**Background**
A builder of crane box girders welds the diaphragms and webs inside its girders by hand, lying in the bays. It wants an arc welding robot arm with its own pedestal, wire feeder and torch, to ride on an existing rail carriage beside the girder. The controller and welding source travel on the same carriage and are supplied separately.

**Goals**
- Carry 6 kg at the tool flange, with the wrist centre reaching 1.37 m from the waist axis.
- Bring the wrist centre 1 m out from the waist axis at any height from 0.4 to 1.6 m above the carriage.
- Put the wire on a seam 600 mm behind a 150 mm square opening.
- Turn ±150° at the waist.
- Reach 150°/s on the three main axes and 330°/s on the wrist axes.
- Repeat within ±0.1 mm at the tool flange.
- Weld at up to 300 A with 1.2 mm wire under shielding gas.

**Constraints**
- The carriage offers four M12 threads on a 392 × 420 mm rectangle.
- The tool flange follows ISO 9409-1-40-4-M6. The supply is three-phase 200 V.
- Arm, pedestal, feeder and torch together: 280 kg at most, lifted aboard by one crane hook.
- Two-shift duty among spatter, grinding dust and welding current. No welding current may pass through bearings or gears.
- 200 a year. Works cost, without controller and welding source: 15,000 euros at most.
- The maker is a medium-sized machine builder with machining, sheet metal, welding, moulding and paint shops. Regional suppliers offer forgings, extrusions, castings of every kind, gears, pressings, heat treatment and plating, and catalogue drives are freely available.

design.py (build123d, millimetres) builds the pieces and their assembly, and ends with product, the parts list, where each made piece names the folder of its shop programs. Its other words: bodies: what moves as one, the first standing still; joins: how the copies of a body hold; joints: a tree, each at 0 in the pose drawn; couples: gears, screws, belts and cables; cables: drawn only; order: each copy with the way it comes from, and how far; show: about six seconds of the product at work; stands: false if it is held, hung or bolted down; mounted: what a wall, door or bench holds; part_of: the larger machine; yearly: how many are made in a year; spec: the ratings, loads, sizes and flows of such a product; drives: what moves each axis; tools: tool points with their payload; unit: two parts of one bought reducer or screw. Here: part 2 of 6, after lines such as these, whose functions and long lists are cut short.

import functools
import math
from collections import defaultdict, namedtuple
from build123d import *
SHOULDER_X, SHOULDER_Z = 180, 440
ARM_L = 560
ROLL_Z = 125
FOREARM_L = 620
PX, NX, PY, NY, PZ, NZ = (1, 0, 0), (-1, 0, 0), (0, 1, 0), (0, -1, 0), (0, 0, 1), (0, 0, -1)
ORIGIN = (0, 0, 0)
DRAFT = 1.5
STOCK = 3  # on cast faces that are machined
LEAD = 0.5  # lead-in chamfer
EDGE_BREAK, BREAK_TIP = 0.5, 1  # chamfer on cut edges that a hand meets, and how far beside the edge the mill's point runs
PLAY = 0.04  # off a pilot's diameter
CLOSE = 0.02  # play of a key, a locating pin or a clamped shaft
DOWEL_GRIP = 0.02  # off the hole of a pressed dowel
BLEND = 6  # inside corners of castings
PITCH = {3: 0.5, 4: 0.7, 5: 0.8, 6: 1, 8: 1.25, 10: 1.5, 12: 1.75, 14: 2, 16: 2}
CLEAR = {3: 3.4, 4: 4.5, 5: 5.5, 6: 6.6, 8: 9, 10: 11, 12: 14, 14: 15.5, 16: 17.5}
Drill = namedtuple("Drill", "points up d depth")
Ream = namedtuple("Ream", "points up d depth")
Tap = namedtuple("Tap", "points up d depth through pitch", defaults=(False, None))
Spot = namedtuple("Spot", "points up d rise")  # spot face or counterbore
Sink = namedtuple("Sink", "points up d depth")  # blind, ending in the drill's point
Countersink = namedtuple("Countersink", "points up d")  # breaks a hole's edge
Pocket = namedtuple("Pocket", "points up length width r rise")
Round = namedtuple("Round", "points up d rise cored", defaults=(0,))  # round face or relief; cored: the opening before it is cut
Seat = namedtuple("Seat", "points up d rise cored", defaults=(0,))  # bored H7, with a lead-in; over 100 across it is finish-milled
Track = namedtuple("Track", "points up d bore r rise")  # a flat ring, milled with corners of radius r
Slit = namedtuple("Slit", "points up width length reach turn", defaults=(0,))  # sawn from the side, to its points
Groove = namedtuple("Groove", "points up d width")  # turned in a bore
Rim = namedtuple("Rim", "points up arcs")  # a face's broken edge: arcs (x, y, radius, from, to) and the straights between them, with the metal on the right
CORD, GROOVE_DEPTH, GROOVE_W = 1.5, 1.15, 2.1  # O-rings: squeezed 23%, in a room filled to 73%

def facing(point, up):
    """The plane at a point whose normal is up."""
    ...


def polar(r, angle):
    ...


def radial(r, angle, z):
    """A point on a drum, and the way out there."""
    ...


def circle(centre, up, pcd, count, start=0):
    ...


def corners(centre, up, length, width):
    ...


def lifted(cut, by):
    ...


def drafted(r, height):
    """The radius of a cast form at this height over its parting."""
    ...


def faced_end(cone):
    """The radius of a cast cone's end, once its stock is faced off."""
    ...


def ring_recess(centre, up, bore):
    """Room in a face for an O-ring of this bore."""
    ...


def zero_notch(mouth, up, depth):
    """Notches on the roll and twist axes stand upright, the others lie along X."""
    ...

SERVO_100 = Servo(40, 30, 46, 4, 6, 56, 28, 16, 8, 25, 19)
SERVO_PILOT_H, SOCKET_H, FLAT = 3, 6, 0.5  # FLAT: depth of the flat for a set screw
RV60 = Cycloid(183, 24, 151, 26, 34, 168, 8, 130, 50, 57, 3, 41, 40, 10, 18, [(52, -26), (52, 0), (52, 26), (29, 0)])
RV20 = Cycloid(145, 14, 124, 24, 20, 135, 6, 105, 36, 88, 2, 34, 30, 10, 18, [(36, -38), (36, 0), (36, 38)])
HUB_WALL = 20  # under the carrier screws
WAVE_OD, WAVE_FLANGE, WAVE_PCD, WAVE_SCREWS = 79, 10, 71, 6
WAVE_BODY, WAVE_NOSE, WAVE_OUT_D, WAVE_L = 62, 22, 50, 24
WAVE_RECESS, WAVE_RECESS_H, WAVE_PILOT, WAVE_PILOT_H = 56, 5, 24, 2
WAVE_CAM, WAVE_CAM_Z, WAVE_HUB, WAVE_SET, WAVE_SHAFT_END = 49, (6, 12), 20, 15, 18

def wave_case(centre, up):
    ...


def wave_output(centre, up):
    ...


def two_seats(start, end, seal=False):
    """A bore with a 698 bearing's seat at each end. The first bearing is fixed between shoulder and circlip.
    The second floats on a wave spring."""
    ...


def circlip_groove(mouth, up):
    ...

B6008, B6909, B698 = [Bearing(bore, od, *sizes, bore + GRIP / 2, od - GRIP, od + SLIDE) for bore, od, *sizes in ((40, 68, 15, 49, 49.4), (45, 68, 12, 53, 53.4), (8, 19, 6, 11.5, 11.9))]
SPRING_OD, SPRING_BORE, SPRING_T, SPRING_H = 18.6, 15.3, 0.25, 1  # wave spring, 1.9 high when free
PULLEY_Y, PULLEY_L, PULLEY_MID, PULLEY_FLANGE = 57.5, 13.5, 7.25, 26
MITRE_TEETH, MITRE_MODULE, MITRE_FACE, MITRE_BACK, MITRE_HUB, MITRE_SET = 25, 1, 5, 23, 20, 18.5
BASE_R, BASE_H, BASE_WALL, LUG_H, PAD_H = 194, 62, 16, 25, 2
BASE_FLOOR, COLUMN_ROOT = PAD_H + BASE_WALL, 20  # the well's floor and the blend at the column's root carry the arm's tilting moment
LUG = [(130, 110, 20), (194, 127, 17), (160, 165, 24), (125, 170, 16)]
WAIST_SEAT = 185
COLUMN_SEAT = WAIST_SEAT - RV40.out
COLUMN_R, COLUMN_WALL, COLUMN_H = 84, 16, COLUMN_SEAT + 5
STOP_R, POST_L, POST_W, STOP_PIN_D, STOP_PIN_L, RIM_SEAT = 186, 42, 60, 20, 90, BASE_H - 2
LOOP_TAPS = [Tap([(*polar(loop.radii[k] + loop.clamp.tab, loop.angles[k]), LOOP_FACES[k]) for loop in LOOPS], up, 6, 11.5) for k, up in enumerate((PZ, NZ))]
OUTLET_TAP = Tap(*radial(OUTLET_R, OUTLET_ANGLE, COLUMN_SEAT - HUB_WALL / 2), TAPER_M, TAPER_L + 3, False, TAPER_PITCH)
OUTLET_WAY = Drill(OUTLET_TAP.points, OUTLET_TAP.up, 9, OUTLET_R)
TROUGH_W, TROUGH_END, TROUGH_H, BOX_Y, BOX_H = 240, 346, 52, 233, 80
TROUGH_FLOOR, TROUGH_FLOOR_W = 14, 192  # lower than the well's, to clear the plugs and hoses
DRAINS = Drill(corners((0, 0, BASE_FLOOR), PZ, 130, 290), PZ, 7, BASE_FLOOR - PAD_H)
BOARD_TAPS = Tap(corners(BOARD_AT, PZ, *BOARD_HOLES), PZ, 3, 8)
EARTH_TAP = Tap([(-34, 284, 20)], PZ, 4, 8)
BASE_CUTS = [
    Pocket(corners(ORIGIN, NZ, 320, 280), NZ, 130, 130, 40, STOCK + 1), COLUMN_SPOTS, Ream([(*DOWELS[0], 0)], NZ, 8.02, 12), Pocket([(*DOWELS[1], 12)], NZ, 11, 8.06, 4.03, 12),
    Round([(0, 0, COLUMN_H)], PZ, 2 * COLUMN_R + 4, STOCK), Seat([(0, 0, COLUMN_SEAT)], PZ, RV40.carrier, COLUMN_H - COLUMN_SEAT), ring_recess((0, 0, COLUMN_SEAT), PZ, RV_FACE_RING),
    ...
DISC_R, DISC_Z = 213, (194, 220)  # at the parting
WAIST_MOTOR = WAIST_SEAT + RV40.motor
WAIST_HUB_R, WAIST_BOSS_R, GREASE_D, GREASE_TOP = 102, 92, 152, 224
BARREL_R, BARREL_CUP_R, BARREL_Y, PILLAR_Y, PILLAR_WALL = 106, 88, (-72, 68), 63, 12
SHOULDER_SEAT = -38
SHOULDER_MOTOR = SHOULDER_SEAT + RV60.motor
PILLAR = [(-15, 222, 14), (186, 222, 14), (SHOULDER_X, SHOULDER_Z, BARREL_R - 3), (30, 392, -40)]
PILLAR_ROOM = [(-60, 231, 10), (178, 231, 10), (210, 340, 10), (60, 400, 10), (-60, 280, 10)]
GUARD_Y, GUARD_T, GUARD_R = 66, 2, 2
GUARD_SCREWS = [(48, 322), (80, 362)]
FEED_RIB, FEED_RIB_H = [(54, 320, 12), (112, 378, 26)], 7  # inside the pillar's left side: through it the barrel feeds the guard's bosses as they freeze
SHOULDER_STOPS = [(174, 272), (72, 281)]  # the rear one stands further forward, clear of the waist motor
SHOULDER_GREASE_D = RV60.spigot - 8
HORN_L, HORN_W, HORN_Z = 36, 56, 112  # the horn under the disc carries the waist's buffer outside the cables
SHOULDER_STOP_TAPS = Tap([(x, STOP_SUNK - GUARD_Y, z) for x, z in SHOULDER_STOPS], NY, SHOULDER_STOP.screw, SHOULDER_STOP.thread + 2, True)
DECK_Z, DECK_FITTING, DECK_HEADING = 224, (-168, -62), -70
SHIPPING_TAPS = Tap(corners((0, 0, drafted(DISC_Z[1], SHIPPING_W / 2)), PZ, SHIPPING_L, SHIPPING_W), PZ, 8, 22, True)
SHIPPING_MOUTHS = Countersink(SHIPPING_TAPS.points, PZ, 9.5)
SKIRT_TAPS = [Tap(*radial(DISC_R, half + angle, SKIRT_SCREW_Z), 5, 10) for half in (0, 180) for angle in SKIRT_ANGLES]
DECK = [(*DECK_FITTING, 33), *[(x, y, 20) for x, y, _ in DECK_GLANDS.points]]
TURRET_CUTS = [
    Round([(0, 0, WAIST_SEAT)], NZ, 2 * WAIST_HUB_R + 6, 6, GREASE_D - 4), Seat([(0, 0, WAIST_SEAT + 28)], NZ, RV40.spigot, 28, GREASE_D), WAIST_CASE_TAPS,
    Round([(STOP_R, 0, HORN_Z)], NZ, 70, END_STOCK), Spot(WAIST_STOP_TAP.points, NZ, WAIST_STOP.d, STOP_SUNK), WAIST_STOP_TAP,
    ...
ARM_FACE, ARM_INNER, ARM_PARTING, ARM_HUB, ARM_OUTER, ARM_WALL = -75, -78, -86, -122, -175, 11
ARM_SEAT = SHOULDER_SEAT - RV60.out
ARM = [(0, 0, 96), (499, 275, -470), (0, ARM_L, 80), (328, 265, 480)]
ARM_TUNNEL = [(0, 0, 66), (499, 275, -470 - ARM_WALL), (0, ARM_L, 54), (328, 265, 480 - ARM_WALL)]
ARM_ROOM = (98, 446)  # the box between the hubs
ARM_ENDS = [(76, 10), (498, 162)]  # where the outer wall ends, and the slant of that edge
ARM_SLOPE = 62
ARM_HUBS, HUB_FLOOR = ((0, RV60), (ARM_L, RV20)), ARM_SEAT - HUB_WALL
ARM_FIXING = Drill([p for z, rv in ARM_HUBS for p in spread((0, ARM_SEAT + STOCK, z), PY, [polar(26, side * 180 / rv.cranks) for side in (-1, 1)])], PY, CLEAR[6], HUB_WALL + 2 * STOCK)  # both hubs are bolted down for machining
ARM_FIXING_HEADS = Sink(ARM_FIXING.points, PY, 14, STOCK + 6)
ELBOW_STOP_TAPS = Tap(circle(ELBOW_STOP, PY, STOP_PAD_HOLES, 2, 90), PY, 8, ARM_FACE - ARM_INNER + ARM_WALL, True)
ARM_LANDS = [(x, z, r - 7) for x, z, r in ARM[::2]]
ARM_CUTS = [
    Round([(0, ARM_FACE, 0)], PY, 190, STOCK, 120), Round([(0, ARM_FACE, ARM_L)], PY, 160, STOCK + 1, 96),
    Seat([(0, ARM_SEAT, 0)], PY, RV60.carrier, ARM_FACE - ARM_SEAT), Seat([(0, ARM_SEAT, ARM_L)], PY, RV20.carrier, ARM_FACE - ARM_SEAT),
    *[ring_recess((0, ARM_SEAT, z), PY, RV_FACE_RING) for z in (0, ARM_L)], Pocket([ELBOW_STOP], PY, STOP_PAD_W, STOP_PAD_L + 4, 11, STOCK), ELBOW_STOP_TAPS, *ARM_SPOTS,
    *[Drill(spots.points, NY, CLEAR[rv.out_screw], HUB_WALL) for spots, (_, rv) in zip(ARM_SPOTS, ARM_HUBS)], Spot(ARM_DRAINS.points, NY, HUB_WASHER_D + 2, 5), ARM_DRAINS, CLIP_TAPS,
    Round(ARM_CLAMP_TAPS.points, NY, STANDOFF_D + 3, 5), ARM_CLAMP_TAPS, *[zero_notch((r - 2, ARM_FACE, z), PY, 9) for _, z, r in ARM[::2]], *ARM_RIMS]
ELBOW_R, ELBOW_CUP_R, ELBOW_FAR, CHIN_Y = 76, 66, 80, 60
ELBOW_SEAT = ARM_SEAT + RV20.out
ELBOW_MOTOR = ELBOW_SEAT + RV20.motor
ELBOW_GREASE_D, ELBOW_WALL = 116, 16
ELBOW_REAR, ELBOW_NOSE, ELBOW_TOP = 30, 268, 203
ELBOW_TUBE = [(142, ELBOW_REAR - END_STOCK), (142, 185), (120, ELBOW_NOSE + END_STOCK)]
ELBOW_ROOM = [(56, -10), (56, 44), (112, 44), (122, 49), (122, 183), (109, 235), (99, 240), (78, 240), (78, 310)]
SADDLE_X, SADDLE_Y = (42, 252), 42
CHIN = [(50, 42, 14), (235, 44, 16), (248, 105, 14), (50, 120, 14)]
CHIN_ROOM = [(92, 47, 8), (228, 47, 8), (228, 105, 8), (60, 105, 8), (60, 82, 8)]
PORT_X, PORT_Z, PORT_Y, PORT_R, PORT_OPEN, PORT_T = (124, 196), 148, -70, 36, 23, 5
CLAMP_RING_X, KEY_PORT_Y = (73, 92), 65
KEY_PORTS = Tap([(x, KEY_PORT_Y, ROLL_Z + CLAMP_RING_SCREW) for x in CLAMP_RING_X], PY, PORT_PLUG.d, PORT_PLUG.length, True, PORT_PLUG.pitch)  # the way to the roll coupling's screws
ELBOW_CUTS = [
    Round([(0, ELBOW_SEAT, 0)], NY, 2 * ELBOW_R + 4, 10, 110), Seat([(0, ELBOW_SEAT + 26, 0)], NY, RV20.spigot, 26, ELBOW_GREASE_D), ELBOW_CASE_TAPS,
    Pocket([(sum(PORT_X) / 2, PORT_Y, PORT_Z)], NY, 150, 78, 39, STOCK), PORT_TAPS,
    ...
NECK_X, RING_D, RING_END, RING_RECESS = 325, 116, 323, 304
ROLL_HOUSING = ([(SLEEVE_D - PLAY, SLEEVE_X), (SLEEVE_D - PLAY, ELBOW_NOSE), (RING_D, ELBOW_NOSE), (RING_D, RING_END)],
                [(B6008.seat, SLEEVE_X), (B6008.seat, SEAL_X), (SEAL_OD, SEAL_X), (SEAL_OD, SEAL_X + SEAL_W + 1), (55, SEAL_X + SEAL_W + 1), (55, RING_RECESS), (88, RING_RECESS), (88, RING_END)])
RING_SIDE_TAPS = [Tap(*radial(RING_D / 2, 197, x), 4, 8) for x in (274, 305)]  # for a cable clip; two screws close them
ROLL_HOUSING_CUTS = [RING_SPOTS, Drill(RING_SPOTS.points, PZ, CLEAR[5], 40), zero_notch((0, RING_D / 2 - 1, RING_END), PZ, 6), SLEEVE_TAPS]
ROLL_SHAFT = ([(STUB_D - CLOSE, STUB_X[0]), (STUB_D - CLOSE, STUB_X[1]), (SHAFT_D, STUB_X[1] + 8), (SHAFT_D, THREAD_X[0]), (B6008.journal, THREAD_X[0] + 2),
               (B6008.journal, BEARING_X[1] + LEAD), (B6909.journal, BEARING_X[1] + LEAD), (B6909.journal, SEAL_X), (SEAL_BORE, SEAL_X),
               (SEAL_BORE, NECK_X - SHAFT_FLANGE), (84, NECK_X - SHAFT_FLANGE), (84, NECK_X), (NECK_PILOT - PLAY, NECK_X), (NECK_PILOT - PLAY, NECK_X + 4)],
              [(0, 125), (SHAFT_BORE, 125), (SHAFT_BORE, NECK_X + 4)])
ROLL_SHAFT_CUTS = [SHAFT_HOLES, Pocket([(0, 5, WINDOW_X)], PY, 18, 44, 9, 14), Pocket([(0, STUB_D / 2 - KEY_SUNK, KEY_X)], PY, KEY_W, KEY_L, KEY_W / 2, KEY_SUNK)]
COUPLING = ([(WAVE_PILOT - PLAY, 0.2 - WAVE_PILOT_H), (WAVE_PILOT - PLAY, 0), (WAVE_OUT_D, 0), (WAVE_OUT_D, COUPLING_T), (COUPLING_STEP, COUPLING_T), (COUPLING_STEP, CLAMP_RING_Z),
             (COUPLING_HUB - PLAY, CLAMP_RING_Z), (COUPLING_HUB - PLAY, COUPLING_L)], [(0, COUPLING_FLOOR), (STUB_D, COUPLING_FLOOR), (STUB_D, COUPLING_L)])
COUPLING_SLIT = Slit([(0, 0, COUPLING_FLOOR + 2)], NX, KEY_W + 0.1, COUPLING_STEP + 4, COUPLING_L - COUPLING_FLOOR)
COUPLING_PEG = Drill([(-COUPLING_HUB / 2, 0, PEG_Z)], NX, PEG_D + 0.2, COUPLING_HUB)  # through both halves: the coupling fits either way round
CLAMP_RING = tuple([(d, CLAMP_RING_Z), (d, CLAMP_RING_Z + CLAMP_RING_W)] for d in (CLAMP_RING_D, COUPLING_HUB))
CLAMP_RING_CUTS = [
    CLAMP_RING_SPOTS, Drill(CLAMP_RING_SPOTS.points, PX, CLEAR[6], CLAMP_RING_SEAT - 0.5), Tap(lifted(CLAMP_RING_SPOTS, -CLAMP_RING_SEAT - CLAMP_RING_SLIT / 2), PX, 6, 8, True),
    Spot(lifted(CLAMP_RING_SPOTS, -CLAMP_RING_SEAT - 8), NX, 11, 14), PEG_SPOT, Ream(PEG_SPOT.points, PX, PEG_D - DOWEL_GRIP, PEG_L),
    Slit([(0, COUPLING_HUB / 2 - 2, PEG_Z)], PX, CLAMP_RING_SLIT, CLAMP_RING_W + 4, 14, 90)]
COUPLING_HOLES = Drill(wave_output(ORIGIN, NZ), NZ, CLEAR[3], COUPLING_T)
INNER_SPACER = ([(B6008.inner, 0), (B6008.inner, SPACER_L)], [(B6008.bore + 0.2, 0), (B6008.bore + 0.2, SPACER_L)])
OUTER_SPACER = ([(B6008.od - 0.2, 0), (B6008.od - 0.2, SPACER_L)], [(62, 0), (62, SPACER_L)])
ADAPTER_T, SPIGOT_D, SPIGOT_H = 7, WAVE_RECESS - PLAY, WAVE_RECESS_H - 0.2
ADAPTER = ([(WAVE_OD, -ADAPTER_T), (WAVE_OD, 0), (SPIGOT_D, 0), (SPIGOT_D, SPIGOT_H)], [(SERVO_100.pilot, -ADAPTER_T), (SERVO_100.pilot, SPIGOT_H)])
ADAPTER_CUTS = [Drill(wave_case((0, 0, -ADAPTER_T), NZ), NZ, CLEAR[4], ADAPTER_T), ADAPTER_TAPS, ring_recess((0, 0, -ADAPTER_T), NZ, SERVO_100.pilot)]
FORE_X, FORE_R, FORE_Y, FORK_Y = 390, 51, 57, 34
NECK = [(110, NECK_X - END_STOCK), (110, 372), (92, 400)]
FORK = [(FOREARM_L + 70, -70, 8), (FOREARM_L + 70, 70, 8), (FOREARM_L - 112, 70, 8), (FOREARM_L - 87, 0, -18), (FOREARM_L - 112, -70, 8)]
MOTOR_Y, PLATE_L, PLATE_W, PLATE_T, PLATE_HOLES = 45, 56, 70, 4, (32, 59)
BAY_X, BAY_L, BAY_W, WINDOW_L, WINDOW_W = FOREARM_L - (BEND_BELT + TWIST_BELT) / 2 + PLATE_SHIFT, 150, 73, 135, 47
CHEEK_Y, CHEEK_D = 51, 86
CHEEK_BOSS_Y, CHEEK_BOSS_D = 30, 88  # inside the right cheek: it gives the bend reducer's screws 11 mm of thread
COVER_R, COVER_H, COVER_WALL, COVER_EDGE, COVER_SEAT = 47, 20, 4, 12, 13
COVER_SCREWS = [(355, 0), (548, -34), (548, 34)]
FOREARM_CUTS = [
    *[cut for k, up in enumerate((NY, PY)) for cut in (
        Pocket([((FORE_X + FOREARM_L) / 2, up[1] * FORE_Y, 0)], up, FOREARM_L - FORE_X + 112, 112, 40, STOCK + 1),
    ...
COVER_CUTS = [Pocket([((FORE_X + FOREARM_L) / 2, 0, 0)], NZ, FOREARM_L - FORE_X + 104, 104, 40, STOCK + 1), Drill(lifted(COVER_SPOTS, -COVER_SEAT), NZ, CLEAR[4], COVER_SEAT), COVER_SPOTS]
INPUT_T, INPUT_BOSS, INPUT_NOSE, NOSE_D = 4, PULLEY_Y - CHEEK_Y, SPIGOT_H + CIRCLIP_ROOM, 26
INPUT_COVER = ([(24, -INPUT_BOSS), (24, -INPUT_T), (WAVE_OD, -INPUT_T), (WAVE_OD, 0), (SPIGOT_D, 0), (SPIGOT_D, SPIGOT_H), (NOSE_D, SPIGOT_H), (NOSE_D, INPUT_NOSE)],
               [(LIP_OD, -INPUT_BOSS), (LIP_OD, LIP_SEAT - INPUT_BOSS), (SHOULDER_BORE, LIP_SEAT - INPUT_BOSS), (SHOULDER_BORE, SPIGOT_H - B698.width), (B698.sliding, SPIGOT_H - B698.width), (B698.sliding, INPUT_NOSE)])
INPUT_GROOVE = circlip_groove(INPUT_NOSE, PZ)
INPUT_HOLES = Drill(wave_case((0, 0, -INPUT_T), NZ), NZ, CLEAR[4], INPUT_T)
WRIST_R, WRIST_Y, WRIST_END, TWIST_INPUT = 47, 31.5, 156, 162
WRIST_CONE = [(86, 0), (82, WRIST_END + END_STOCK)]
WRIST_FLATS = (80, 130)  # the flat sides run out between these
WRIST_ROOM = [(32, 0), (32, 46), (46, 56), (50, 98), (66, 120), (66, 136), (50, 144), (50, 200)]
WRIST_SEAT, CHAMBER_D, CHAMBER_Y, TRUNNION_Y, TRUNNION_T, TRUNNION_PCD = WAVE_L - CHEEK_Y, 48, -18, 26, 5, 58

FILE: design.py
WRIST_HOLES = Drill(wave_output((0, WRIST_SEAT, 0), NY), NY, CLEAR[3], CHAMBER_Y - WRIST_SEAT)
TRUNNION_TAPS = Tap(circle((0, TRUNNION_Y, 0), PY, TRUNNION_PCD, 4, 45), PY, 3, 10)
TWIST_CASE_TAPS = Tap(wave_case((WRIST_END, 0, 0), PX), PX, 4, 10)
MITRE_PLUGS = Tap([(5 - WRIST_R, 0, z) for z in (-11, 11)], NX, 8, 24, True, 1)  # fill and vent of the mitre gears' chamber
PILOT_SEAT = Seat([(0, WRIST_SEAT + B698.width + SPRING_H, 0)], NY, B698.sliding, B698.width + SPRING_H)  # for the far end of the bend shaft
DAM_X, DAM_D, DAM_L = 33, 32.4, 10  # a foam ring on the cartridge's nose, 35 across when free, keeps the grease at the gears
WRIST_FACE = WRIST_SEAT - 1.5
WRIST_RIMS = [Rim([(0, WRIST_FACE, 0)], NY, [(0, 0, drafted(WRIST_R, WRIST_FACE), 300, 60)]), Rim([(WRIST_END, 0, 0)], PX, [(0, 0, faced_end(WRIST_CONE), 360, 0)])]
WRIST_CUTS = [
    Round([(0, TRUNNION_Y, 0)], PY, 66, 6, 38), Seat([(0, CHAMBER_Y, 0)], PY, CHAMBER_D, TRUNNION_Y - CHAMBER_Y), ring_recess((0, TRUNNION_Y, 0), PY, CHAMBER_D), TRUNNION_TAPS,
    Round([(0, WRIST_FACE, 0)], NY, 2 * WRIST_R + 2, 4), Seat([(0, WRIST_SEAT, 0)], NY, WAVE_OUT_D, WRIST_SEAT - WRIST_FACE), PILOT_SEAT, WRIST_HOLES,
    Round([(WRIST_END, 0, 0)], PX, 88, 6, 46), Seat([(WRIST_END - 8, 0, 0)], PX, WAVE_RECESS, 8, 50), ring_recess((WRIST_END, 0, 0), PX, WAVE_RECESS), TWIST_CASE_TAPS,
    Spot(MITRE_PLUGS.points, NX, 14, 5), MITRE_PLUGS, zero_notch((FORE_R + 7, WRIST_Y, 0), PY, 2), zero_notch((WRIST_END, 0, 43), PX, 6), *WRIST_RIMS]
CHEEK_FLOAT = 0.5  # the reducer locates the wrist, and the bearing in the other cheek floats under its retainer
JOURNAL_Y = CHEEK_Y - CHEEK_FLOAT - B6008.width
TRUNNION = ([(CHAMBER_D - PLAY, MITRE_BACK), (CHAMBER_D - PLAY, TRUNNION_Y), (65, TRUNNION_Y), (65, TRUNNION_Y + TRUNNION_T), (46, TRUNNION_Y + TRUNNION_T), (46, JOURNAL_Y),
             (B6008.journal, JOURNAL_Y), (B6008.journal, CHEEK_Y + 1), (NOSE_D, CHEEK_Y + 1), (NOSE_D, PULLEY_Y)], two_seats(MITRE_BACK, PULLEY_Y, seal=True))
TRUNNION_HOLES = Drill(circle((0, 0, TRUNNION_Y), NZ, TRUNNION_PCD, 4, 45), NZ, CLEAR[3], TRUNNION_T)
CARTRIDGE_END = TWIST_INPUT + SPIGOT_H
CARTRIDGE = ([(NOSE_D, MITRE_BACK), (NOSE_D, 60), (32, 100), (32, WRIST_END - 7), (SPIGOT_D, WRIST_END - 7), (SPIGOT_D, WRIST_END), (WAVE_OD, WRIST_END), (WAVE_OD, TWIST_INPUT),
              (SPIGOT_D, TWIST_INPUT), (SPIGOT_D, CARTRIDGE_END)], two_seats(MITRE_BACK, CARTRIDGE_END))
CARTRIDGE_HOLES = Drill(wave_case((0, 0, TWIST_INPUT), PZ), PZ, CLEAR[4], TWIST_INPUT - WRIST_END)
MITRE_GROOVE = circlip_groove(MITRE_BACK, NZ)  # in trunnion and cartridge, behind the gears
SHAFT_END, SHAFT_IN, SHAFT_FLAT = MOTOR_Y + SERVO_100.reach, 10, 11.5
BEND_SHAFT_L, CROSS_SHAFT_L, TWIST_SHAFT_L = SHAFT_END + WRIST_SEAT + B698.width, SHAFT_END - SHAFT_IN, TWIST_INPUT + WAVE_SHAFT_END - SHAFT_IN
BEND_FLAT = WAVE_L + B698.width - WAVE_SET  # under the wave generator, between the bend shaft's bearings


def shaft_flats(length, first=SHAFT_FLAT / 2 - 2):
    return [Pocket([(B698.bore / 2 - FLAT, 0, z) for z in (first, length - SHAFT_FLAT / 2 + 2)], PX, 20, SHAFT_FLAT + 4, 4, FLAT)]


# ---------------------------------------------------------------- tool flange (ISO 9409-1-40-4-M6) and torch
FLANGE_X, FLANGE_D, FLANGE_L, FLANGE_PCD, FLANGE_RECESS = TWIST_INPUT + WAVE_L, 50, 20, 40, 25
FLANGE = ([(WAVE_PILOT - PLAY, 0.2 - WAVE_PILOT_H), (WAVE_PILOT - PLAY, 0), (56, 0), (56, FLANGE_L - 6), (FLANGE_D, FLANGE_L - 6), (FLANGE_D, FLANGE_L)],
          [(13, 0.2 - WAVE_PILOT_H), (13, FLANGE_L - 6), (FLANGE_RECESS, FLANGE_L - 6), (FLANGE_RECESS, FLANGE_L)])
FLANGE_WALL = 9  # under the screws
FLANGE_SPOTS = Spot(wave_output((0, 0, FLANGE_WALL), PZ), PZ, 6, FLANGE_L - FLANGE_WALL)
FLANGE_TAPS = Tap(circle((0, 0, FLANGE_L), PZ, FLANGE_PCD, 4, 45), PZ, 6, 11)
FLANGE_CUTS = [FLANGE_SPOTS, Drill(FLANGE_SPOTS.points, PZ, CLEAR[3], FLANGE_WALL), FLANGE_TAPS, Ream([(FLANGE_PCD / 2, 0, FLANGE_L)], PZ, 6 - DOWEL_GRIP, 7), zero_notch((0, 31, FLANGE_L), PZ, 11)]
SENSOR_D, SENSOR_PCD, SENSOR_FLANGE, SENSOR_W, SENSOR_L, MOUNT_T, INSULATOR_T = 76, 65, 16, 54, 70, 18, 4
TOOL_PILOT, TOOL_PILOT_H, TOOL_DOWEL_R, TOOL_DOWEL_IN = 20, 2, 22, 5  # each face from the flange to the holder has a pilot and a dowel
MOUNT = ([(FLANGE_RECESS - PLAY, -4), (FLANGE_RECESS - PLAY, 0), (SENSOR_D - 10, 0), (SENSOR_D, 4), (SENSOR_D, MOUNT_T)], [(TOOL_PILOT, -4), (TOOL_PILOT, MOUNT_T)])
MOUNT_SPOTS = Spot(circle((0, 0, 11), PZ, FLANGE_PCD, 4, 45), PZ, 11, MOUNT_T - 11)
MOUNT_TAPS = Tap(circle((0, 0, MOUNT_T), PZ, SENSOR_PCD, 4), PZ, 5, 10)
MOUNT_CUTS = [MOUNT_SPOTS, Drill(MOUNT_SPOTS.points, PZ, CLEAR[6], 11), MOUNT_TAPS, Ream([(FLANGE_PCD / 2, 0, MOUNT_T)], PZ, 6 + CLOSE, MOUNT_T + 1)]
SENSOR_X = FLANGE_X + FLANGE_L + MOUNT_T
HOLDER_X = SENSOR_X + SENSOR_L + INSULATOR_T
HOLDER_D, HOLDER_T, HOLDER_HOLES, HOLDER_ARM, HOLDER_BEND = 60, 9, (43, 18), 31, 36
TORCH_Z, TORCH_D, CLAMP_D, CLAMP_X, EAR_Z, EAR_Y, SLIT = -90, 42, 60, (345, 385), -122, 14, 2
CLAMP_MID = sum(CLAMP_X) / 2
SENSOR_TAPS = Tap(corners((0, 0, SENSOR_L), PZ, *HOLDER_HOLES), PZ, 5, 12)
BUSH_D, BUSH_FLANGE, BUSH_T = 7, 10, 1.5  # insulating bushes under the holder's screws
HOLDER_SPOTS = Spot(corners((HOLDER_X + HOLDER_T, 0, 0), PX, *HOLDER_HOLES), PX, BUSH_FLANGE + 1, 5)
EAR_SPOT = Spot([(CLAMP_MID, 1.5 - EAR_Y, EAR_Z)], NY, 12, 3)
BODY_PIN = Ream([(CLAMP_X[0], 0, TORCH_Z + 26)], NX, 4, 6)  # clocks the torch body
HOLDER_SIDE_TAP = Tap([(CLAMP_MID - 1, -9, -30)], NY, 6, 14)  # for a seam sensor's bracket; a screw closes it
HOLDER_CUTS = [
    Round([(HOLDER_X, 0, 0)], NX, HOLDER_D + 4, 5), Drill(lifted(HOLDER_SPOTS, -HOLDER_T), NX, BUSH_D + 0.2, HOLDER_T + 3),
    Round([(CLAMP_X[0], 0, TORCH_Z)], NX, CLAMP_D + 4, 5), Seat([(CLAMP_X[1] + 1, 0, TORCH_Z)], NX, TORCH_D, CLAMP_X[1] - CLAMP_X[0] + 1), HOLDER_SPOTS,
    Seat([(HOLDER_X + TOOL_PILOT_H + LEAD, 0, 0)], NX, TOOL_PILOT, TOOL_PILOT_H + LEAD), Ream([(HOLDER_X, 0, TOOL_DOWEL_R)], NX, 6 + CLOSE, TOOL_DOWEL_IN + 1), BODY_PIN,
    EAR_SPOT, Drill(EAR_SPOT.points, NY, CLEAR[6], EAR_Y - 2.5), Tap([(CLAMP_MID, SLIT / 2, EAR_Z)], NY, 6, EAR_Y - SLIT / 2, True), Spot(HOLDER_SIDE_TAP.points, NY, 11, 7), HOLDER_SIDE_TAP,
    Slit([(CLAMP_MID, 0, TORCH_Z - TORCH_D / 2 + 2)], NY, SLIT, CLAMP_X[1] - CLAMP_X[0] + 4, 25)]
# The neck is a copper conductor in an insulating sleeve, with a stainless jacket over its straight run. The conductor plugs into the body over a key and an O-ring.
# At 15 N m the nut drives a slit collet into the body's taper, which closes it on the bare copper with 6 kN. A bush keeps the jacket off collet and nut.
TUBE_D, TUBE_WALL, TUBE_X, TUBE_RUN, TUBE_R, TUBE_ANGLE, TUBE_END = 14, 1.5, 396, 624, 54, 50, 36
SHEATH_BORE, SHEATH_T, SHEATH_X = 13.8, 0.8, 425  # stretched on the tube it is 15.6 across, and the jacket slides over it
JACKET_D, JACKET_WALL, JACKET_X = 18, 1, (430, TUBE_X + TUBE_RUN - 2)
JACKET_L = JACKET_X[1] - JACKET_X[0]
SWAGE_D, SWAGE_BORE, SWAGE_L, SWAGE_RAMP = 17.3, 15.2, 10, 3  # the jacket's far end is swaged on the sleeve after fitting
NECK_SLOT = Pocket([(TUBE_X + 2, 0, TUBE_D / 2 - 3)], PZ, 16, 5, 2.5, 3)
NECK_END = Pos(TUBE_X + TUBE_RUN, 0, TUBE_R) * Rot(0, -TUBE_ANGLE, 0) * facing((TUBE_END, 0, -TUBE_R), PX).location
WIRE_D, LINER_D, STICK_OUT = 1.2, 4, 12
NECK_M, NECK_PITCH, NECK_THREAD, NECK_NUT_END = 27, 1.5, (430, 441), 458
NECK_FLOOR, NECK_RING_X, NECK_RING_D, TAPER_X, TAPER_ANGLE = TUBE_X - 1, 407.5, TUBE_D + 2 * GROOVE_DEPTH, 409, 15  # the body's socket
COLLET_NOSE, COLLET_D, COLLET_COLLAR, COLLET_FLOOR, COLLET_END, COLLET_SLIT_X = 16.6, 22, 25, 424, 445, 436
NECK_BUSH_D, NECK_BUSH_PLAY, FERRULE_D, FERRULE_X = 20, 0.1, 22, (462, 474)


def on_taper(d):
    return d, TAPER_X + (d - NECK_RING_D) / 2 / math.tan(math.radians(TAPER_ANGLE))


TORCH_BODY = ([(52, 262), (52, 268), (49, 270), (49, CLAMP_X[0]), (TORCH_D, CLAMP_X[0]), (TORCH_D, 392), (TORCH_D - 3, 392), (TORCH_D - 3, 396), (TORCH_D, 396),
               (TORCH_D, 420), (30, 428), (NECK_M, 428), (NECK_M, NECK_THREAD[1])],
              [(8, 262), (8, NECK_FLOOR), (TUBE_D + 0.2, NECK_FLOOR), (TUBE_D + 0.2, NECK_RING_X), (NECK_RING_D, NECK_RING_X), on_taper(NECK_RING_D),
               on_taper(COLLET_D), (COLLET_D, NECK_THREAD[1])])
# The collar stays 1 mm off the body's end, so that all of the nut's force goes into the taper.
COLLET = ([on_taper(COLLET_NOSE), on_taper(COLLET_D - 0.1), (COLLET_D - 0.1, NECK_THREAD[1] + 1), (COLLET_COLLAR, NECK_THREAD[1] + 1), (COLLET_COLLAR, COLLET_END)],
          [(TUBE_D, on_taper(COLLET_NOSE)[1]), (TUBE_D, COLLET_FLOOR), (NECK_BUSH_D, COLLET_FLOOR), (NECK_BUSH_D, COLLET_END)])
COLLET_SLITS = [Slit([(0, 0, COLLET_SLIT_X)], up, 1, COLLET_D + 4, COLLET_SLIT_X - TAPER_X) for up in (PX, NY)]
NECK_NUT_TAP = Tap([(0, 0, NECK_THREAD[0])], NZ, NECK_M, COLLET_END - NECK_THREAD[0] - 0.5, True, NECK_PITCH)
DIFFUSER_M, NOZZLE_M, NOZZLE_PITCH, NOZZLE_Z, NOZZLE_THREAD, COLLAR_T, DIFFUSER_L, LINER_END, TIP_L = 16, 20, 1, 4, 10, 2, 30, 21, 24
MOUTH_L = 3.5
STEM_M, STEM_L, STEM_RELIEF, DIFFUSER_D = 12, 10, (10.6, 2), 18  # the diffuser screws into the neck
DIFFUSER = ([(STEM_M, -STEM_L), (STEM_M, 0), (DIFFUSER_D, 0), (DIFFUSER_D, NOZZLE_Z), (DIFFUSER_M, NOZZLE_Z), (DIFFUSER_M, NOZZLE_Z + NOZZLE_THREAD), (11, NOZZLE_Z + NOZZLE_THREAD), (11, DIFFUSER_L)],
            [(7, -STEM_L), (7, LINER_END), (5, LINER_END), (5, DIFFUSER_L)])
DIFFUSER_FLATS = [Pocket([(4.5 * up[0], 0, DIFFUSER_L - 2)], up, 20, 10, 4, 1) for up in (PX, NX)]  # for a 9 mm spanner
TIP_TAP = Tap([(0, 0, DIFFUSER_L)], PZ, 6, 8)
GAS_HOLES = [Drill(*radial(5.5, angle, 18), 2, 2.5) for angle in (0, 90, 180, 270)]


def threaded_mouth(d, end):
    """A bore to be tapped, relieved where the male thread runs out."""
    return [(d + 0.4, 0), (d + 0.4, MOUTH_L), (d - NOZZLE_PITCH, MOUTH_L), (d - NOZZLE_PITCH, end)]


NOZZLE_BUSH = ([(23, -8), (23, COLLAR_T), (NOZZLE_M, COLLAR_T), (NOZZLE_M, COLLAR_T + NOZZLE_THREAD)],
               [(DIFFUSER_D + 0.4, -8), (DIFFUSER_D + 0.4, 0), *threaded_mouth(DIFFUSER_M, COLLAR_T + NOZZLE_THREAD)])  # its skirt covers the diffuser's collar
NOZZLE_BUSH_TAP = Tap([(0, 0, MOUTH_L)], NZ, DIFFUSER_M, COLLAR_T + NOZZLE_THREAD - MOUTH_L, True, NOZZLE_PITCH)
NOZZLE = ([(23, 0), (23, 30), (17, 50)], threaded_mouth(NOZZLE_M, 18) + [(15, 22), (15, 50)])
NOZZLE_TAP = Tap([ORIGIN], NZ, NOZZLE_M, NOZZLE_THREAD + 2, False, NOZZLE_PITCH)

# ---------------------------------------------------------------- wire feeder and its bracket
BRACKET_T, BRACKET_FOOT_T, BRACKET_X, BRACKET_Y = 4, 6, (40, 254), 42
TRAY_AT, TRAY_TILT, TRAY_X, TRAY_W, TRAY_R, TRAY_LEG = (-48, 0, 284), 12, (-112, 130), 112, 5, 96
WIRE_Y, WIRE_Z = -20, 90
FEEDER_X, FEEDER_Y, FEEDER_H, FEEDER_FOOT = (-34, 104), (-48, 20), 128, 12
FEEDER_TAPS = Tap(corners((18, -10, BRACKET_T), NZ, 76, 40), NZ, 6, 9.5)
FEEDER_HOLES = Drill(FEEDER_TAPS.points, PZ, CLEAR[6], BRACKET_T)
VALVE_X, VALVE_IN, VALVE_OUT, NIPPLE_L = -86, (0, -58, 40), (18, -30, 26), 8
VALVE_TAPS = Tap([(VALVE_X, y, BRACKET_T) for y in (-14, -4)], PZ, 4, BRACKET_T, True)
INLET_X = TRAY_X[0] - TRAY_R - BRACKET_T
INLET_TAP = Tap([(INLET_X, WIRE_Y, WIRE_Z)], NX, 12, BRACKET_T, True, 1)
INLET_SIDE_TAPS = Tap(circle((INLET_X + BRACKET_T, WIRE_Y, WIRE_Z - 7), PX, 48, 2), PX, 4, BRACKET_T, True)  # for a wire straightener; two screws close them
FEED_MOTOR_AT, FEED_MOTOR_TILT, FEED_MOTOR_D, FEED_MOTOR_L = (-72, -32, 122), -50, 72, 105


def under_tray(x):
    return TRAY_AT[0] + polar(x, TRAY_TILT)[0], TRAY_AT[2] + polar(x, TRAY_TILT)[1]


BRACKET_Z = ELBOW_TOP + BRACKET_FOOT_T
BRACKET_CLAMP_TAP = Tap([(2, 266, BRACKET_T)], PZ, 6, BRACKET_T, True)  # a clamp takes the welding cable's weight and flexing off the feeder's terminal
BRACKET_CHEEK = [(BRACKET_X[0] + 2, BRACKET_Z), (80, BRACKET_Z), (216, 246), (220, BRACKET_Z), (BRACKET_X[1] - 2, BRACKET_Z), (BRACKET_X[1] - 2, 258), (220, 260),
                 under_tray(TRAY_X[1] - 4), under_tray(TRAY_X[0] + 4), (-25, 238)]


# ================================================================ features
def outline(circles):
    """A face bounded by arcs (x, y, radius) and their tangents, anticlockwise; a negative radius is a hollow."""
    if len(circles) == 1:
        return Face(Wire.make_circle(circles[0][2], Plane((*circles[0][:2], 0))))
    pairs = list(zip(circles, circles[1:] + circles[:1]))
    ways = [math.atan2(b[1] - a[1], b[0] - a[0]) + math.asin((a[2] - b[2]) / math.dist(a[:2], b[:2])) for a, b in pairs]

    def rim(c, way):
        return c[0] + c[2] * math.sin(way), c[1] - c[2] * math.cos(way)

    edges = []
    for (a, b), way, onward in zip(pairs, ways, ways[1:] + ways[:1]):
        turn = (onward - way) % math.tau if b[2] > 0 else -((way - onward) % math.tau)
        edges += [Edge.make_line(rim(a, way), rim(b, way)), Edge.make_three_point_arc(rim(b, way), rim(b, way + turn / 2), rim(b, onward))]
    return Face(Wire(edges))


def oblong(x0, x1, y0, y1, r):
    return [(x0 + r, y0 + r, r), (x1 - r, y0 + r, r), (x1 - r, y1 - r, r), (x0 + r, y1 - r, r)]


def boss(circles, start, end, edge=0):
    """An outline drawn along Z from start to end with draft, its far edge rounded."""
    with BuildPart() as part:
        extrude(outline(circles), abs(end - start), taper=DRAFT)
        if edge:
            fillet(part.faces().sort_by(Axis.Z)[-1].edges(), edge)
    solid = part.solid() if end > start else part.solid().mirror(Plane.XY)
    return solid.moved(Pos(0, 0, start))


def side_boss(circles, start, end, edge=0):
    """The same along Y, for an outline in X and Z."""
    return boss(circles, -start, -end, edge).moved(Plane.XZ.location)


def slab(circles, near, far, edge=0, parting=0):
    """An outline in X and Z, drafted both ways from the parting."""
    return side_boss(circles, parting, near, edge) + side_boss(circles, parting, far, edge)


def roof(low, high, half, plane=Plane.YZ):
    """What lies between two faces that are drafted both ways from y = 0."""
    drop = half * math.tan(math.radians(DRAFT))
    points = [(0, low), (half, low + drop), (half, high - drop), (0, high), (-half, high - drop), (-half, low + drop)]
    return Solid.extrude(plane.offset(-500) * Face(Wire.make_polygon(points)), plane.z_dir * 1000)


def pad(circles, low, high, half):
    """An upright outline whose top and bottom are drafted from y = 0."""
    return Solid.extrude(outline(circles).moved(Pos(0, 0, low - 1)), (0, 0, high - low + 2)) & roof(low, high, half)


def along_x(z=0):
    return facing((0, 0, z), PX)


def section(outside, bore=(), lead=0):
    """Half the section of a round piece as (radius, z), anticlockwise, with its square outer corners broken."""
    bore = bore or [(0, outside[0][1]), (0, outside[-1][1])]
    start = [(0, outside[0][1])] if bore[0][1] > outside[0][1] else []
    points = [Vector(d / 2, z) for d, z in [*start, *outside, *bore[::-1]]]
    broken = []
    for a, b, c in zip(points[-1:] + points, points, points[1:] + points[:1]):
        before, after = (b - a).normalized(), (c - b).normalized()
        size = min(lead, (b - a).length * 0.3, (c - b).length * 0.3)
        broken += [b - before * size, b + after * size] if lead and b.X and before.cross(after).Z > 0.99 else [b]
    return [(p.X, p.Y) for p in broken]


def turned(outside, bore=(), lead=0, plane=Plane.XY):
    """A solid of revolution from lists of (diameter, z)."""
    with BuildPart() as part:
        with BuildSketch(Plane.XZ):
            Polygon(*section(outside, bore, lead), align=None)
        revolve(axis=Axis.Z)
    return part.solid().moved(plane.location)


def lying(outside, z=0):
    """A round cast body along X, with drafted ends."""
    return turned(outside, plane=along_x(z)) & roof(outside[0][1] + 1, outside[-1][1] - 1, 80, Plane(ORIGIN, x_dir=PY, z_dir=NZ))


def rod(d, start, end, plane=Plane.XY):
    return Solid.make_cylinder(d / 2, end - start, plane.offset(start))


def block(x, y, z, r):
    """A block between pairs of coordinates, with round upright corners."""
    return Solid.extrude(outline(oblong(*x, *y, r)).moved(Pos(0, 0, z[0])), (0, 0, z[1] - z[0]))


def pitch_of(tap):
    return tap.pitch or PITCH[tap.d]


def rim_edges(rim):
    """A rim's arcs and straights in order; one that turns all round is closed."""
    arcs = [Edge.make_three_point_arc(*[Vector(x, y) + Vector(polar(r, start + (end - start) * (half + k) / 4)) for k in range(3)])
            for x, y, r, start, end in rim.arcs for half in (0, 2)]
    closed = abs(round(sum(end - start for *_, start, end in rim.arcs))) == 360
    edges = []
    for arc, onward in zip(arcs, [arc @ 0 for arc in arcs[1:]] + [arcs[0] @ 0 if closed else arcs[-1] @ 1]):
        edges += [arc] if arc @ 1 == onward else [arc, Edge.make_line(arc @ 1, onward)]
    return edges


def cutter(cut):
    """The room that one machined feature leaves, with its mouth or floor at the origin."""
    if isinstance(cut, Rim):
        edges, depth = rim_edges(cut), BREAK_TIP + EDGE_BREAK
        with BuildPart() as room:
            with BuildSketch(Plane(edges[0] @ 0, x_dir=Vector(PZ).cross(edges[0] % 0), z_dir=edges[0] % 0)):
                Polygon((BREAK_TIP, -depth), (BREAK_TIP + depth + 0.5, 0.5), (BREAK_TIP - depth - 0.5, 0.5), align=None)
            sweep(path=Wire(edges))
        return room.solid()
    if isinstance(cut, Pocket):
        with BuildPart() as room:
            with BuildSketch():
                if 2 * cut.r < min(cut.length, cut.width):
                    RectangleRounded(cut.length, cut.width, cut.r)
                else:
                    SlotOverall(max(cut.length, cut.width), 2 * cut.r, rotation=90 * (cut.width > cut.length))
            extrude(amount=cut.rise + 0.5)
        return room.solid()
    if isinstance(cut, Track):
        with BuildPart() as room:
            add(rod(cut.d, 0, cut.rise + 0.5))
            Hole(cut.bore / 2)
            fillet(room.edges().group_by(Axis.Z)[0], cut.r)
        return room.solid()
    if isinstance(cut, Slit):
        return Solid.make_box(cut.length, cut.reach, cut.width, Plane((-cut.length / 2, -cut.reach, -cut.width / 2))).rotate(Axis.Z, cut.turn)
    if isinstance(cut, Groove):
        return rod(cut.d, 0, cut.width)
    if isinstance(cut, (Spot, Round)):
        return rod(cut.d, 0, cut.rise + 0.5)
    if isinstance(cut, Seat):
        return turned([(cut.d, 0), (cut.d, cut.rise - LEAD), (cut.d + 3 * LEAD, cut.rise + LEAD / 2)])
    if isinstance(cut, Sink):
        return turned([(cut.d / 4, -cut.depth - 0.225 * cut.d), (cut.d, -cut.depth), (cut.d, 0.5)])
    if isinstance(cut, Countersink):
        return turned([(cut.d / 2, -cut.d / 4), (cut.d + 1, 0.5)])
    if isinstance(cut, Tap) and not cut.through:
        core = cut.d - pitch_of(cut)
        return turned([(core, -cut.depth - 2 * pitch_of(cut)), (core, -cut.depth), (cut.d, -cut.depth), (cut.d, 0.5)])
    return rod(cut.d, -cut.depth - 0.5 * (not isinstance(cut, Ream)), 0.5)


def blend(a, b, r=BLEND):
    """Two cast forms as one, with a fillet where they meet."""
    with BuildPart() as both:
        add([a, b])
        fillet(new_edges(a, b, combined=both.part), r)
    return both.solid()

def machine(*cuts):
    """Cuts faces, seats and holes into the piece that is being built."""
    for cut in cuts:
        tool = cutter(cut)
        add([tool.moved(facing(point, cut.up).location) for point in cut.points], mode=Mode.SUBTRACT)


def fold(a, b, t, r, leg):
    """A flange bent up square along the edge a to b of an anticlockwise sheet."""
    along = (Vector(b) - Vector(a)).normalized()
    with BuildPart() as part:
        with BuildSketch(Plane(Vector(b), x_dir=along.cross(Vector(PZ)), z_dir=-along)):
            with Locations((0, r + t)):
                Circle(r + t)
                Circle(r, mode=Mode.SUBTRACT)
                Rectangle(r + t, r + t, align=(Align.MIN, Align.MAX), mode=Mode.INTERSECT)
            with Locations((r, r + t)):
                Rectangle(t, leg, align=Align.MIN)
        extrude(amount=math.dist(a, b))
    return part.solid()


def fourfold(solid):
    return [solid, solid.mirror(Plane.XZ), solid.mirror(Plane.YZ), solid.rotate(Axis.Z, 180)]


def hexagon(flats, start, end):
    points = [(*polar(flats / math.sqrt(3), 60 * k), start) for k in range(6)]
    return Solid.extrude(Face(Wire.make_polygon(points)), (0, 0, end - start))


# ================================================================ castings
def base_core():
    room = [(0, 0, COLUMN_R - COLUMN_WALL + 2)]
    return boss(room, PAD_H, COLUMN_SEAT - HUB_WALL - 2, 6) + boss(room, PAD_H, -60)


def base_casting(cored=True):
    """An open well for the cable loop, round the column that carries the waist reducer."""
    with BuildPart() as base:
        drum = boss([(0, 0, BASE_R)], PAD_H, BASE_H, 3)
        lug, foot = boss(LUG, PAD_H, LUG_H + 2, 3), boss(LUG, PAD_H, -STOCK)
        for copy in fourfold(lug):
            drum = blend(drum, copy, BLEND / 2)
        add([drum, *fourfold(foot)])
        add(boss(oblong(-TROUGH_W / 2, TROUGH_W / 2, 120, TROUGH_END, 4), PAD_H, TROUGH_H))
        add(boss(oblong(-TROUGH_W / 2, TROUGH_W / 2, BOX_Y - 12, TROUGH_END, 4), PAD_H, BOX_H + STOCK, 1))
        half, end = TROUGH_W / 2 - BASE_WALL, TROUGH_END + 30
        well = [(0, 0, BASE_R - BASE_WALL), (half + 10, 152, -10), (half - 10, end - 10, 10), (10 - half, end - 10, 10), (-half - 10, 152, -10)]
        add(boss(well, BOX_H + STOCK + 1, BASE_FLOOR, 5), mode=Mode.SUBTRACT)
        add(boss(oblong(-TROUGH_FLOOR_W / 2, TROUGH_FLOOR_W / 2, BASE_R, end, 10), BASE_FLOOR + 1, TROUGH_FLOOR, 3), mode=Mode.SUBTRACT)
        add(boss([(0, 0, COLUMN_R)], PAD_H, COLUMN_H + STOCK))
        floor = max(base.faces().filter_by(Plane.XY).filter_by_position(Axis.Z, BASE_FLOOR - 1, BASE_FLOOR + 1), key=lambda f: f.area)
        fillet([edge for wire in floor.inner_wires() for edge in wire.edges()], COLUMN_ROOT)
        add(boss(oblong(-STOP_R - POST_L / 2, -STOP_R + POST_L / 2, -POST_W / 2, POST_W / 2, 18), PAD_H, BASE_H + 1, 3))
        add([boss([(x, y, 6)], TROUGH_FLOOR - 1, z + 2) for x, y, z in BOARD_TAPS.points + EARTH_TAP.points])
        add([boss([(x, y, 8)], BASE_FLOOR - 1, z + 2) for x, y, z in LOOP_TAPS[0].points])
        if cored:
            add(base_core(), mode=Mode.SUBTRACT)
    return base.part


def waist_boss():
    return pad([(0, 0, WAIST_BOSS_R)], DISC_Z[1] - 10, WAIST_MOTOR + STOCK, WAIST_BOSS_R + 1)


def barrel():
    drum = [(SHOULDER_X, SHOULDER_Z, BARREL_R)]
    return side_boss(drum, 0, BARREL_Y[0] - STOCK) + side_boss(drum, 0, BARREL_Y[1], 10)


@functools.cache
def turret_cores():
    stop_bosses = [side_boss([(x, z, 20)], -PILLAR_Y, y) for x, y, z in lifted(SHOULDER_STOP_TAPS, -SHOULDER_STOP_TAPS.depth)]
    rib = side_boss(FEED_RIB, PILLAR_Y, PILLAR_Y - PILLAR_WALL - FEED_RIB_H, 3)
    return [slab(PILLAR_ROOM, PILLAR_WALL - PILLAR_Y, PILLAR_Y - PILLAR_WALL, 5) - waist_boss() - barrel() - stop_bosses - rib, rod(GREASE_D, WAIST_SEAT - 50, GREASE_TOP)]


def turret_casting(cored=True):
    """A disc over the waist reducer, and a hollow pillar up to the barrel of the shoulder reducer."""
    axis = (SHOULDER_X, SHOULDER_Z)
    with BuildPart() as turret:
        disc = blend(pad([(0, 0, DISC_R)], *DISC_Z, DISC_R + 1), pad([(0, 0, WAIST_HUB_R)], WAIST_SEAT - 5, DISC_Z[0] + 10, WAIST_HUB_R + 1))
        disc = blend(disc, slab(oblong(STOP_R - HORN_L / 2, STOP_R + HORN_L / 2, HORN_Z - 4, DISC_Z[0] + 16, 4), -HORN_W / 2, HORN_W / 2, 3), 5)
        pillar = blend(barrel(), slab(PILLAR, -PILLAR_Y, PILLAR_Y, 9), BLEND / 2)
        add(blend(disc, waist_boss() + pillar))
        add(pad(DECK, DISC_Z[1] - 10, DECK_Z + 5, 100))
        add([side_boss([(x, z, 17)], 10 - PILLAR_Y, -GUARD_Y - 2) for x, z in SHOULDER_STOPS])
        add([side_boss([(x, z, 9)], side * (PILLAR_Y - 8), side * (GUARD_Y + 2)) for x, z in GUARD_SCREWS for side in (-1, 1)])
        add(side_boss([(*axis, RV60.od / 2)], BARREL_Y[0] - STOCK - 1, SHOULDER_SEAT - STOCK, 4), mode=Mode.SUBTRACT)
        add(side_boss([(*axis, SHOULDER_GREASE_D / 2 + 1)], SHOULDER_SEAT - 10, -5, 4), mode=Mode.SUBTRACT)
        add(side_boss([(*axis, BARREL_CUP_R)], BARREL_Y[1] + 1, SHOULDER_MOTOR + STOCK, 6), mode=Mode.SUBTRACT)
        if cored:
            add(turret_cores(), mode=Mode.SUBTRACT)
    return turret.part


@functools.cache
def arm_core():
    floor = HUB_FLOOR - 2
    room = side_boss([(x, z, r - 2) for x, z, r in ARM_TUNNEL], floor - 4, ARM_INNER - ARM_WALL, 6) & side_boss(oblong(-220, 140, *ARM_ROOM, 30), floor - 5, ARM_INNER - ARM_WALL + 1, 18)
    return side_boss(ARM_TUNNEL, floor, ARM_OUTER + ARM_WALL, 6) + room


def arm_casting(cored=True):
    """A bowed box, open at both hubs, so that the conduit runs through it."""
    with BuildPart() as arm:
        add(side_boss(ARM, ARM_PARTING, ARM_OUTER, 14))
        for z, slant in ARM_ENDS:  # the outer wall slopes down to each hub
            with BuildSketch(Plane(Pos(0, 0, z) * Rot(0, -slant, 0) * Plane.YZ.location)) as scoop:
                Polygon((ARM_OUTER - 1, 1), (ARM_OUTER - 1, -220), (ARM_HUB, -220), (ARM_HUB, -ARM_SLOPE), align=None)
                fillet(scoop.vertices().group_by(Axis.X)[-1].sort_by(Axis.Y)[-1], 40)
            extrude(amount=220, both=True, mode=Mode.SUBTRACT)
        add(side_boss(ARM, ARM_PARTING, ARM_INNER, 5))
        add([side_boss([land], ARM_PARTING, ARM_FACE + STOCK) for land in ARM_LANDS])
        add([side_boss([(x, z, 11) for x, _, z in ELBOW_STOP_TAPS.points], ARM_PARTING, ARM_FACE + 2)])
        add([side_boss([(0, z, rv.carrier / 2 - STOCK)], ARM_FACE + STOCK + 1, ARM_SEAT + STOCK, 3) for z, rv in ((0, RV60), (ARM_L, RV20))], mode=Mode.SUBTRACT)
        if cored:
            add(arm_core(), mode=Mode.SUBTRACT)
    return arm.part


@functools.cache
def elbow_cores():
    room = turned(ELBOW_ROOM, plane=along_x(ROLL_Z)) + slab(CHIN_ROOM, 10 - CHIN_Y, CHIN_Y - 10, 5) + side_boss([(x, PORT_Z, PORT_OPEN + 1) for x in PORT_X], -10, PORT_Y - 30)
    room -= side_boss([(x, z, 10) for x, _, z in KEY_PORTS.points], KEY_PORT_Y, KEY_PORT_Y - KEY_PORTS.depth, 2)
    return [room, side_boss([(0, 0, ELBOW_GREASE_D / 2 + 1)], ELBOW_MOTOR - ELBOW_WALL, ELBOW_SEAT - 50)]


def elbow_casting(cored=True):
    """The hub of the elbow reducer, and over it the tube that holds the roll drive."""
    with BuildPart() as elbow:
        tube = blend(lying(ELBOW_TUBE, ROLL_Z), slab(oblong(*SADDLE_X, ROLL_Z + 25, ELBOW_TOP + STOCK, 8), -SADDLE_Y, SADDLE_Y, 5))
        hub = side_boss([(0, 0, ELBOW_R)], 0, ELBOW_SEAT - STOCK) + side_boss([(0, 0, ELBOW_R)], 0, ELBOW_FAR, 4)
        add(blend(hub, tube + slab(CHIN, -CHIN_Y, CHIN_Y, 8), 4))
        add(side_boss([(x, PORT_Z, PORT_R + 2) for x in PORT_X], -5, PORT_Y - STOCK))
        add(side_boss([(0, 0, ELBOW_CUP_R)], ELBOW_FAR + 1, ELBOW_MOTOR + STOCK, 5), mode=Mode.SUBTRACT)
        if cored:
            add(elbow_cores(), mode=Mode.SUBTRACT)
    return elbow.part


@functools.cache
def forearm_cores():
    room = slab(oblong(350, 508, -43, 43, 30), -36, 36, 6) + rod(32, NECK_X - 40, 360, along_x())
    room += slab(oblong(BAY_X - WINDOW_L / 2 - 1, BAY_X + WINDOW_L / 2 + 1, -WINDOW_W / 2 - 1, WINDOW_W / 2 + 1, 7), -FORE_Y - 25, FORE_Y + 25)
    fork = slab(FORK, -FORK_Y, FORK_Y, 3) - side_boss([(FOREARM_L, 0, CHEEK_BOSS_D / 2)], -FORK_Y - 1, -CHEEK_BOSS_Y, 2)
    return [room, fork + slab([(FOREARM_L, 0, 28)], -FORE_Y - 25, FORE_Y + 25)]


def forearm_casting(cored=True):
    """The room of the two wrist motors, and the fork of the bend axis."""
    with BuildPart() as forearm:
        add(blend(slab([(FORE_X, 0, FORE_R), (FOREARM_L, 0, FORE_R)], -FORE_Y - STOCK, FORE_Y + STOCK), lying(NECK), 4))
        if cored:
            add(forearm_cores(), mode=Mode.SUBTRACT)
    return forearm.part


def wrist_core():
    return turned(WRIST_ROOM, plane=along_x()) + side_boss([(0, 0, CHAMBER_D / 2 - 2.5)], CHAMBER_Y + 2.5, WRIST_Y + 25)


def wrist_casting(cored=True):
    """The knuckle round the mitre gears, and the cone that carries the twist reducer."""
    with BuildPart() as wrist:
        add(lying(WRIST_CONE))
        with BuildSketch():
            Polygon((-1, WRIST_Y), (WRIST_FLATS[0], WRIST_Y), (WRIST_FLATS[1], WRIST_R - 3), (-1, WRIST_R - 3), align=None)
            mirror(about=Plane.XZ)
        extrude(amount=WRIST_R, both=True, mode=Mode.SUBTRACT)
        add(slab([(0, 0, WRIST_R)], -WRIST_Y, WRIST_Y, 3))
        if cored:
            add(wrist_core(), mode=Mode.SUBTRACT)
    return wrist.part


def cover_core():
    with BuildPart() as room:
        add(boss([(x, 0, COVER_R - COVER_WALL) for x in (FORE_X, FOREARM_L)], -STOCK, COVER_H - COVER_WALL, COVER_EDGE - COVER_WALL))
        for x, y in COVER_SCREWS:  # screw bosses, tied to the rim
            add(boss([(x, y, 7.5), (x, y * 1.4, 7.5) if y else (x - 14, 0, 7.5)], COVER_H, -STOCK - 2), mode=Mode.SUBTRACT)
        add(boss([(x, 0, 14) for x in (FORE_X, FOREARM_L)], -STOCK, -25))
    return room.solid()


def cover_casting(cored=True):
    with BuildPart() as cover:
        add(boss([(x, 0, COVER_R) for x in (FORE_X, FOREARM_L)], -STOCK, COVER_H, COVER_EDGE))
        if cored:
            add(cover_core(), mode=Mode.SUBTRACT)
    return cover.part


def holder_casting():
    with BuildPart() as arm:
        with BuildLine(Plane.XZ):
            FilletPolyline((HOLDER_X + 4, 0), (CLAMP_MID, 0), (CLAMP_MID, TORCH_Z + 10), radius=HOLDER_BEND)
        with BuildSketch(along_x().offset(HOLDER_X + 4)):
            Circle(HOLDER_ARM / 2)
        sweep()
    foot = lying([(HOLDER_D, HOLDER_X - 4), (HOLDER_D, HOLDER_X + HOLDER_T + 3)])
    collar = lying([(CLAMP_D, CLAMP_X[0] - 4), (CLAMP_D, CLAMP_X[1] + 1)], TORCH_Z)
    ear = slab(oblong(CLAMP_MID - EAR_Y, CLAMP_MID + EAR_Y, EAR_Z - 10, TORCH_Z, 6), -EAR_Y, EAR_Y, 2)
    return blend(blend(collar, ear, 3), blend(foot, arm.part, 2), 4)


def make_base():
    with BuildPart() as base:
        add(base_casting())
        machine(DRAINS, *BASE_CUTS, OUTLET_WAY, OUTLET_TAP)
    return base.part


def make_turret():
    with BuildPart() as turret:
        add(turret_casting())
        machine(SHIPPING_TAPS, SHIPPING_MOUTHS, *TURRET_CUTS, *SKIRT_TAPS)
    return turret.part


def make_lower_arm():
    with BuildPart() as arm:
        add(arm_casting())
        machine(ARM_FIXING, ARM_FIXING_HEADS, *ARM_CUTS)
    return arm.part


def make_elbow_housing():
    with BuildPart() as elbow:
        add(elbow_casting())
        machine(*ELBOW_CUTS)
    return elbow.part


def make_forearm():
    with BuildPart() as forearm:
        add(forearm_casting())
        machine(*FOREARM_CUTS)
    return forearm.part


def make_wrist_body():
    with BuildPart() as wrist:
        add(wrist_casting())
        machine(*WRIST_CUTS)
    return wrist.part


def make_belt_cover():
    with BuildPart() as cover:
        add(cover_casting())
        machine(*COVER_CUTS)
    return cover.part


def make_torch_holder():
    with BuildPart() as holder:
        add(holder_casting())
        machine(*HOLDER_CUTS)
    return holder.part


# ================================================================ turned pieces
def round_piece(outlines, *cuts, lead=LEAD):
    with BuildPart() as piece:
        with BuildSketch(Plane.XZ):
            Polygon(*section(*outlines, lead=lead), align=None)
        revolve(axis=Axis.Z)
        machine(*cuts)
    return piece.part


def make_roll_housing():
    return round_piece(ROLL_HOUSING, *ROLL_HOUSING_CUTS, *RING_SIDE_TAPS)


def make_roll_shaft():
    return round_piece(ROLL_SHAFT, *ROLL_SHAFT_CUTS)


def make_roll_coupling():
    return round_piece(COUPLING, COUPLING_HOLES, COUPLING_PEG, COUPLING_SLIT)


def make_clamp_ring():
    return round_piece(CLAMP_RING, *CLAMP_RING_CUTS)


def make_inner_spacer():
    return round_piece(INNER_SPACER)


def make_outer_spacer():
    return round_piece(OUTER_SPACER)


def make_motor_adapter():
    return round_piece(ADAPTER, *ADAPTER_CUTS)


def make_input_bearing_cap():
    return round_piece(INPUT_COVER, INPUT_GROOVE, INPUT_HOLES)


def make_trunnion():
    return round_piece(TRUNNION, MITRE_GROOVE, TRUNNION_HOLES)


def make_twist_cartridge():
    return round_piece(CARTRIDGE, MITRE_GROOVE, CARTRIDGE_HOLES)


def plain_shaft(length):
    return [(B698.journal, 0), (B698.journal, length)], []


def make_bend_shaft():
    return round_piece(plain_shaft(BEND_SHAFT_L), *shaft_flats(BEND_SHAFT_L, BEND_FLAT))


def make_cross_shaft():
    return round_piece(plain_shaft(CROSS_SHAFT_L), *shaft_flats(CROSS_SHAFT_L))


def make_twist_shaft():
    return round_piece(plain_shaft(TWIST_SHAFT_L), *shaft_flats(TWIST_SHAFT_L))


def make_tool_flange():
    return round_piece(FLANGE, *FLANGE_CUTS)


def make_sensor_mount():
    return round_piece(MOUNT, *MOUNT_CUTS)


def make_diffuser():
    root, width = STEM_RELIEF
    with BuildPart() as diffuser:
        add(round_piece(DIFFUSER, TIP_TAP, *GAS_HOLES, *DIFFUSER_FLATS))
        add(rod(STEM_M + 1, -width, 0) - rod(root, -width, 0), mode=Mode.SUBTRACT)
    return diffuser.part


def make_nozzle():
    return round_piece(NOZZLE, NOZZLE_TAP)


def bent_tube(d, wall, start):
    with BuildPart() as tube:
        with BuildLine(Plane.XZ):
            run = Line((start, 0), (TUBE_X + TUBE_RUN, 0))
            JernArc(run @ 1, run % 1, TUBE_R, TUBE_ANGLE)
            PolarLine((TUBE_X + TUBE_RUN + polar(TUBE_R, TUBE_ANGLE)[1], TUBE_R - polar(TUBE_R, TUBE_ANGLE)[0]), TUBE_END, TUBE_ANGLE)
        with BuildSketch(along_x().offset(start)):
            Circle(d / 2)
            Circle(d / 2 - wall, mode=Mode.SUBTRACT)
        sweep()
    return tube.part


def make_torch_neck():
    with BuildPart() as neck:
        add(bent_tube(TUBE_D, TUBE_WALL, TUBE_X))
        add(rod(STEM_M, -STEM_L - 2, 1, Plane(NECK_END)), mode=Mode.SUBTRACT)
        machine(NECK_SLOT)
    return neck.part

def make_neck_sleeve():
    return bent_tube(SHEATH_BORE + 2 * SHEATH_T, SHEATH_T, SHEATH_X)
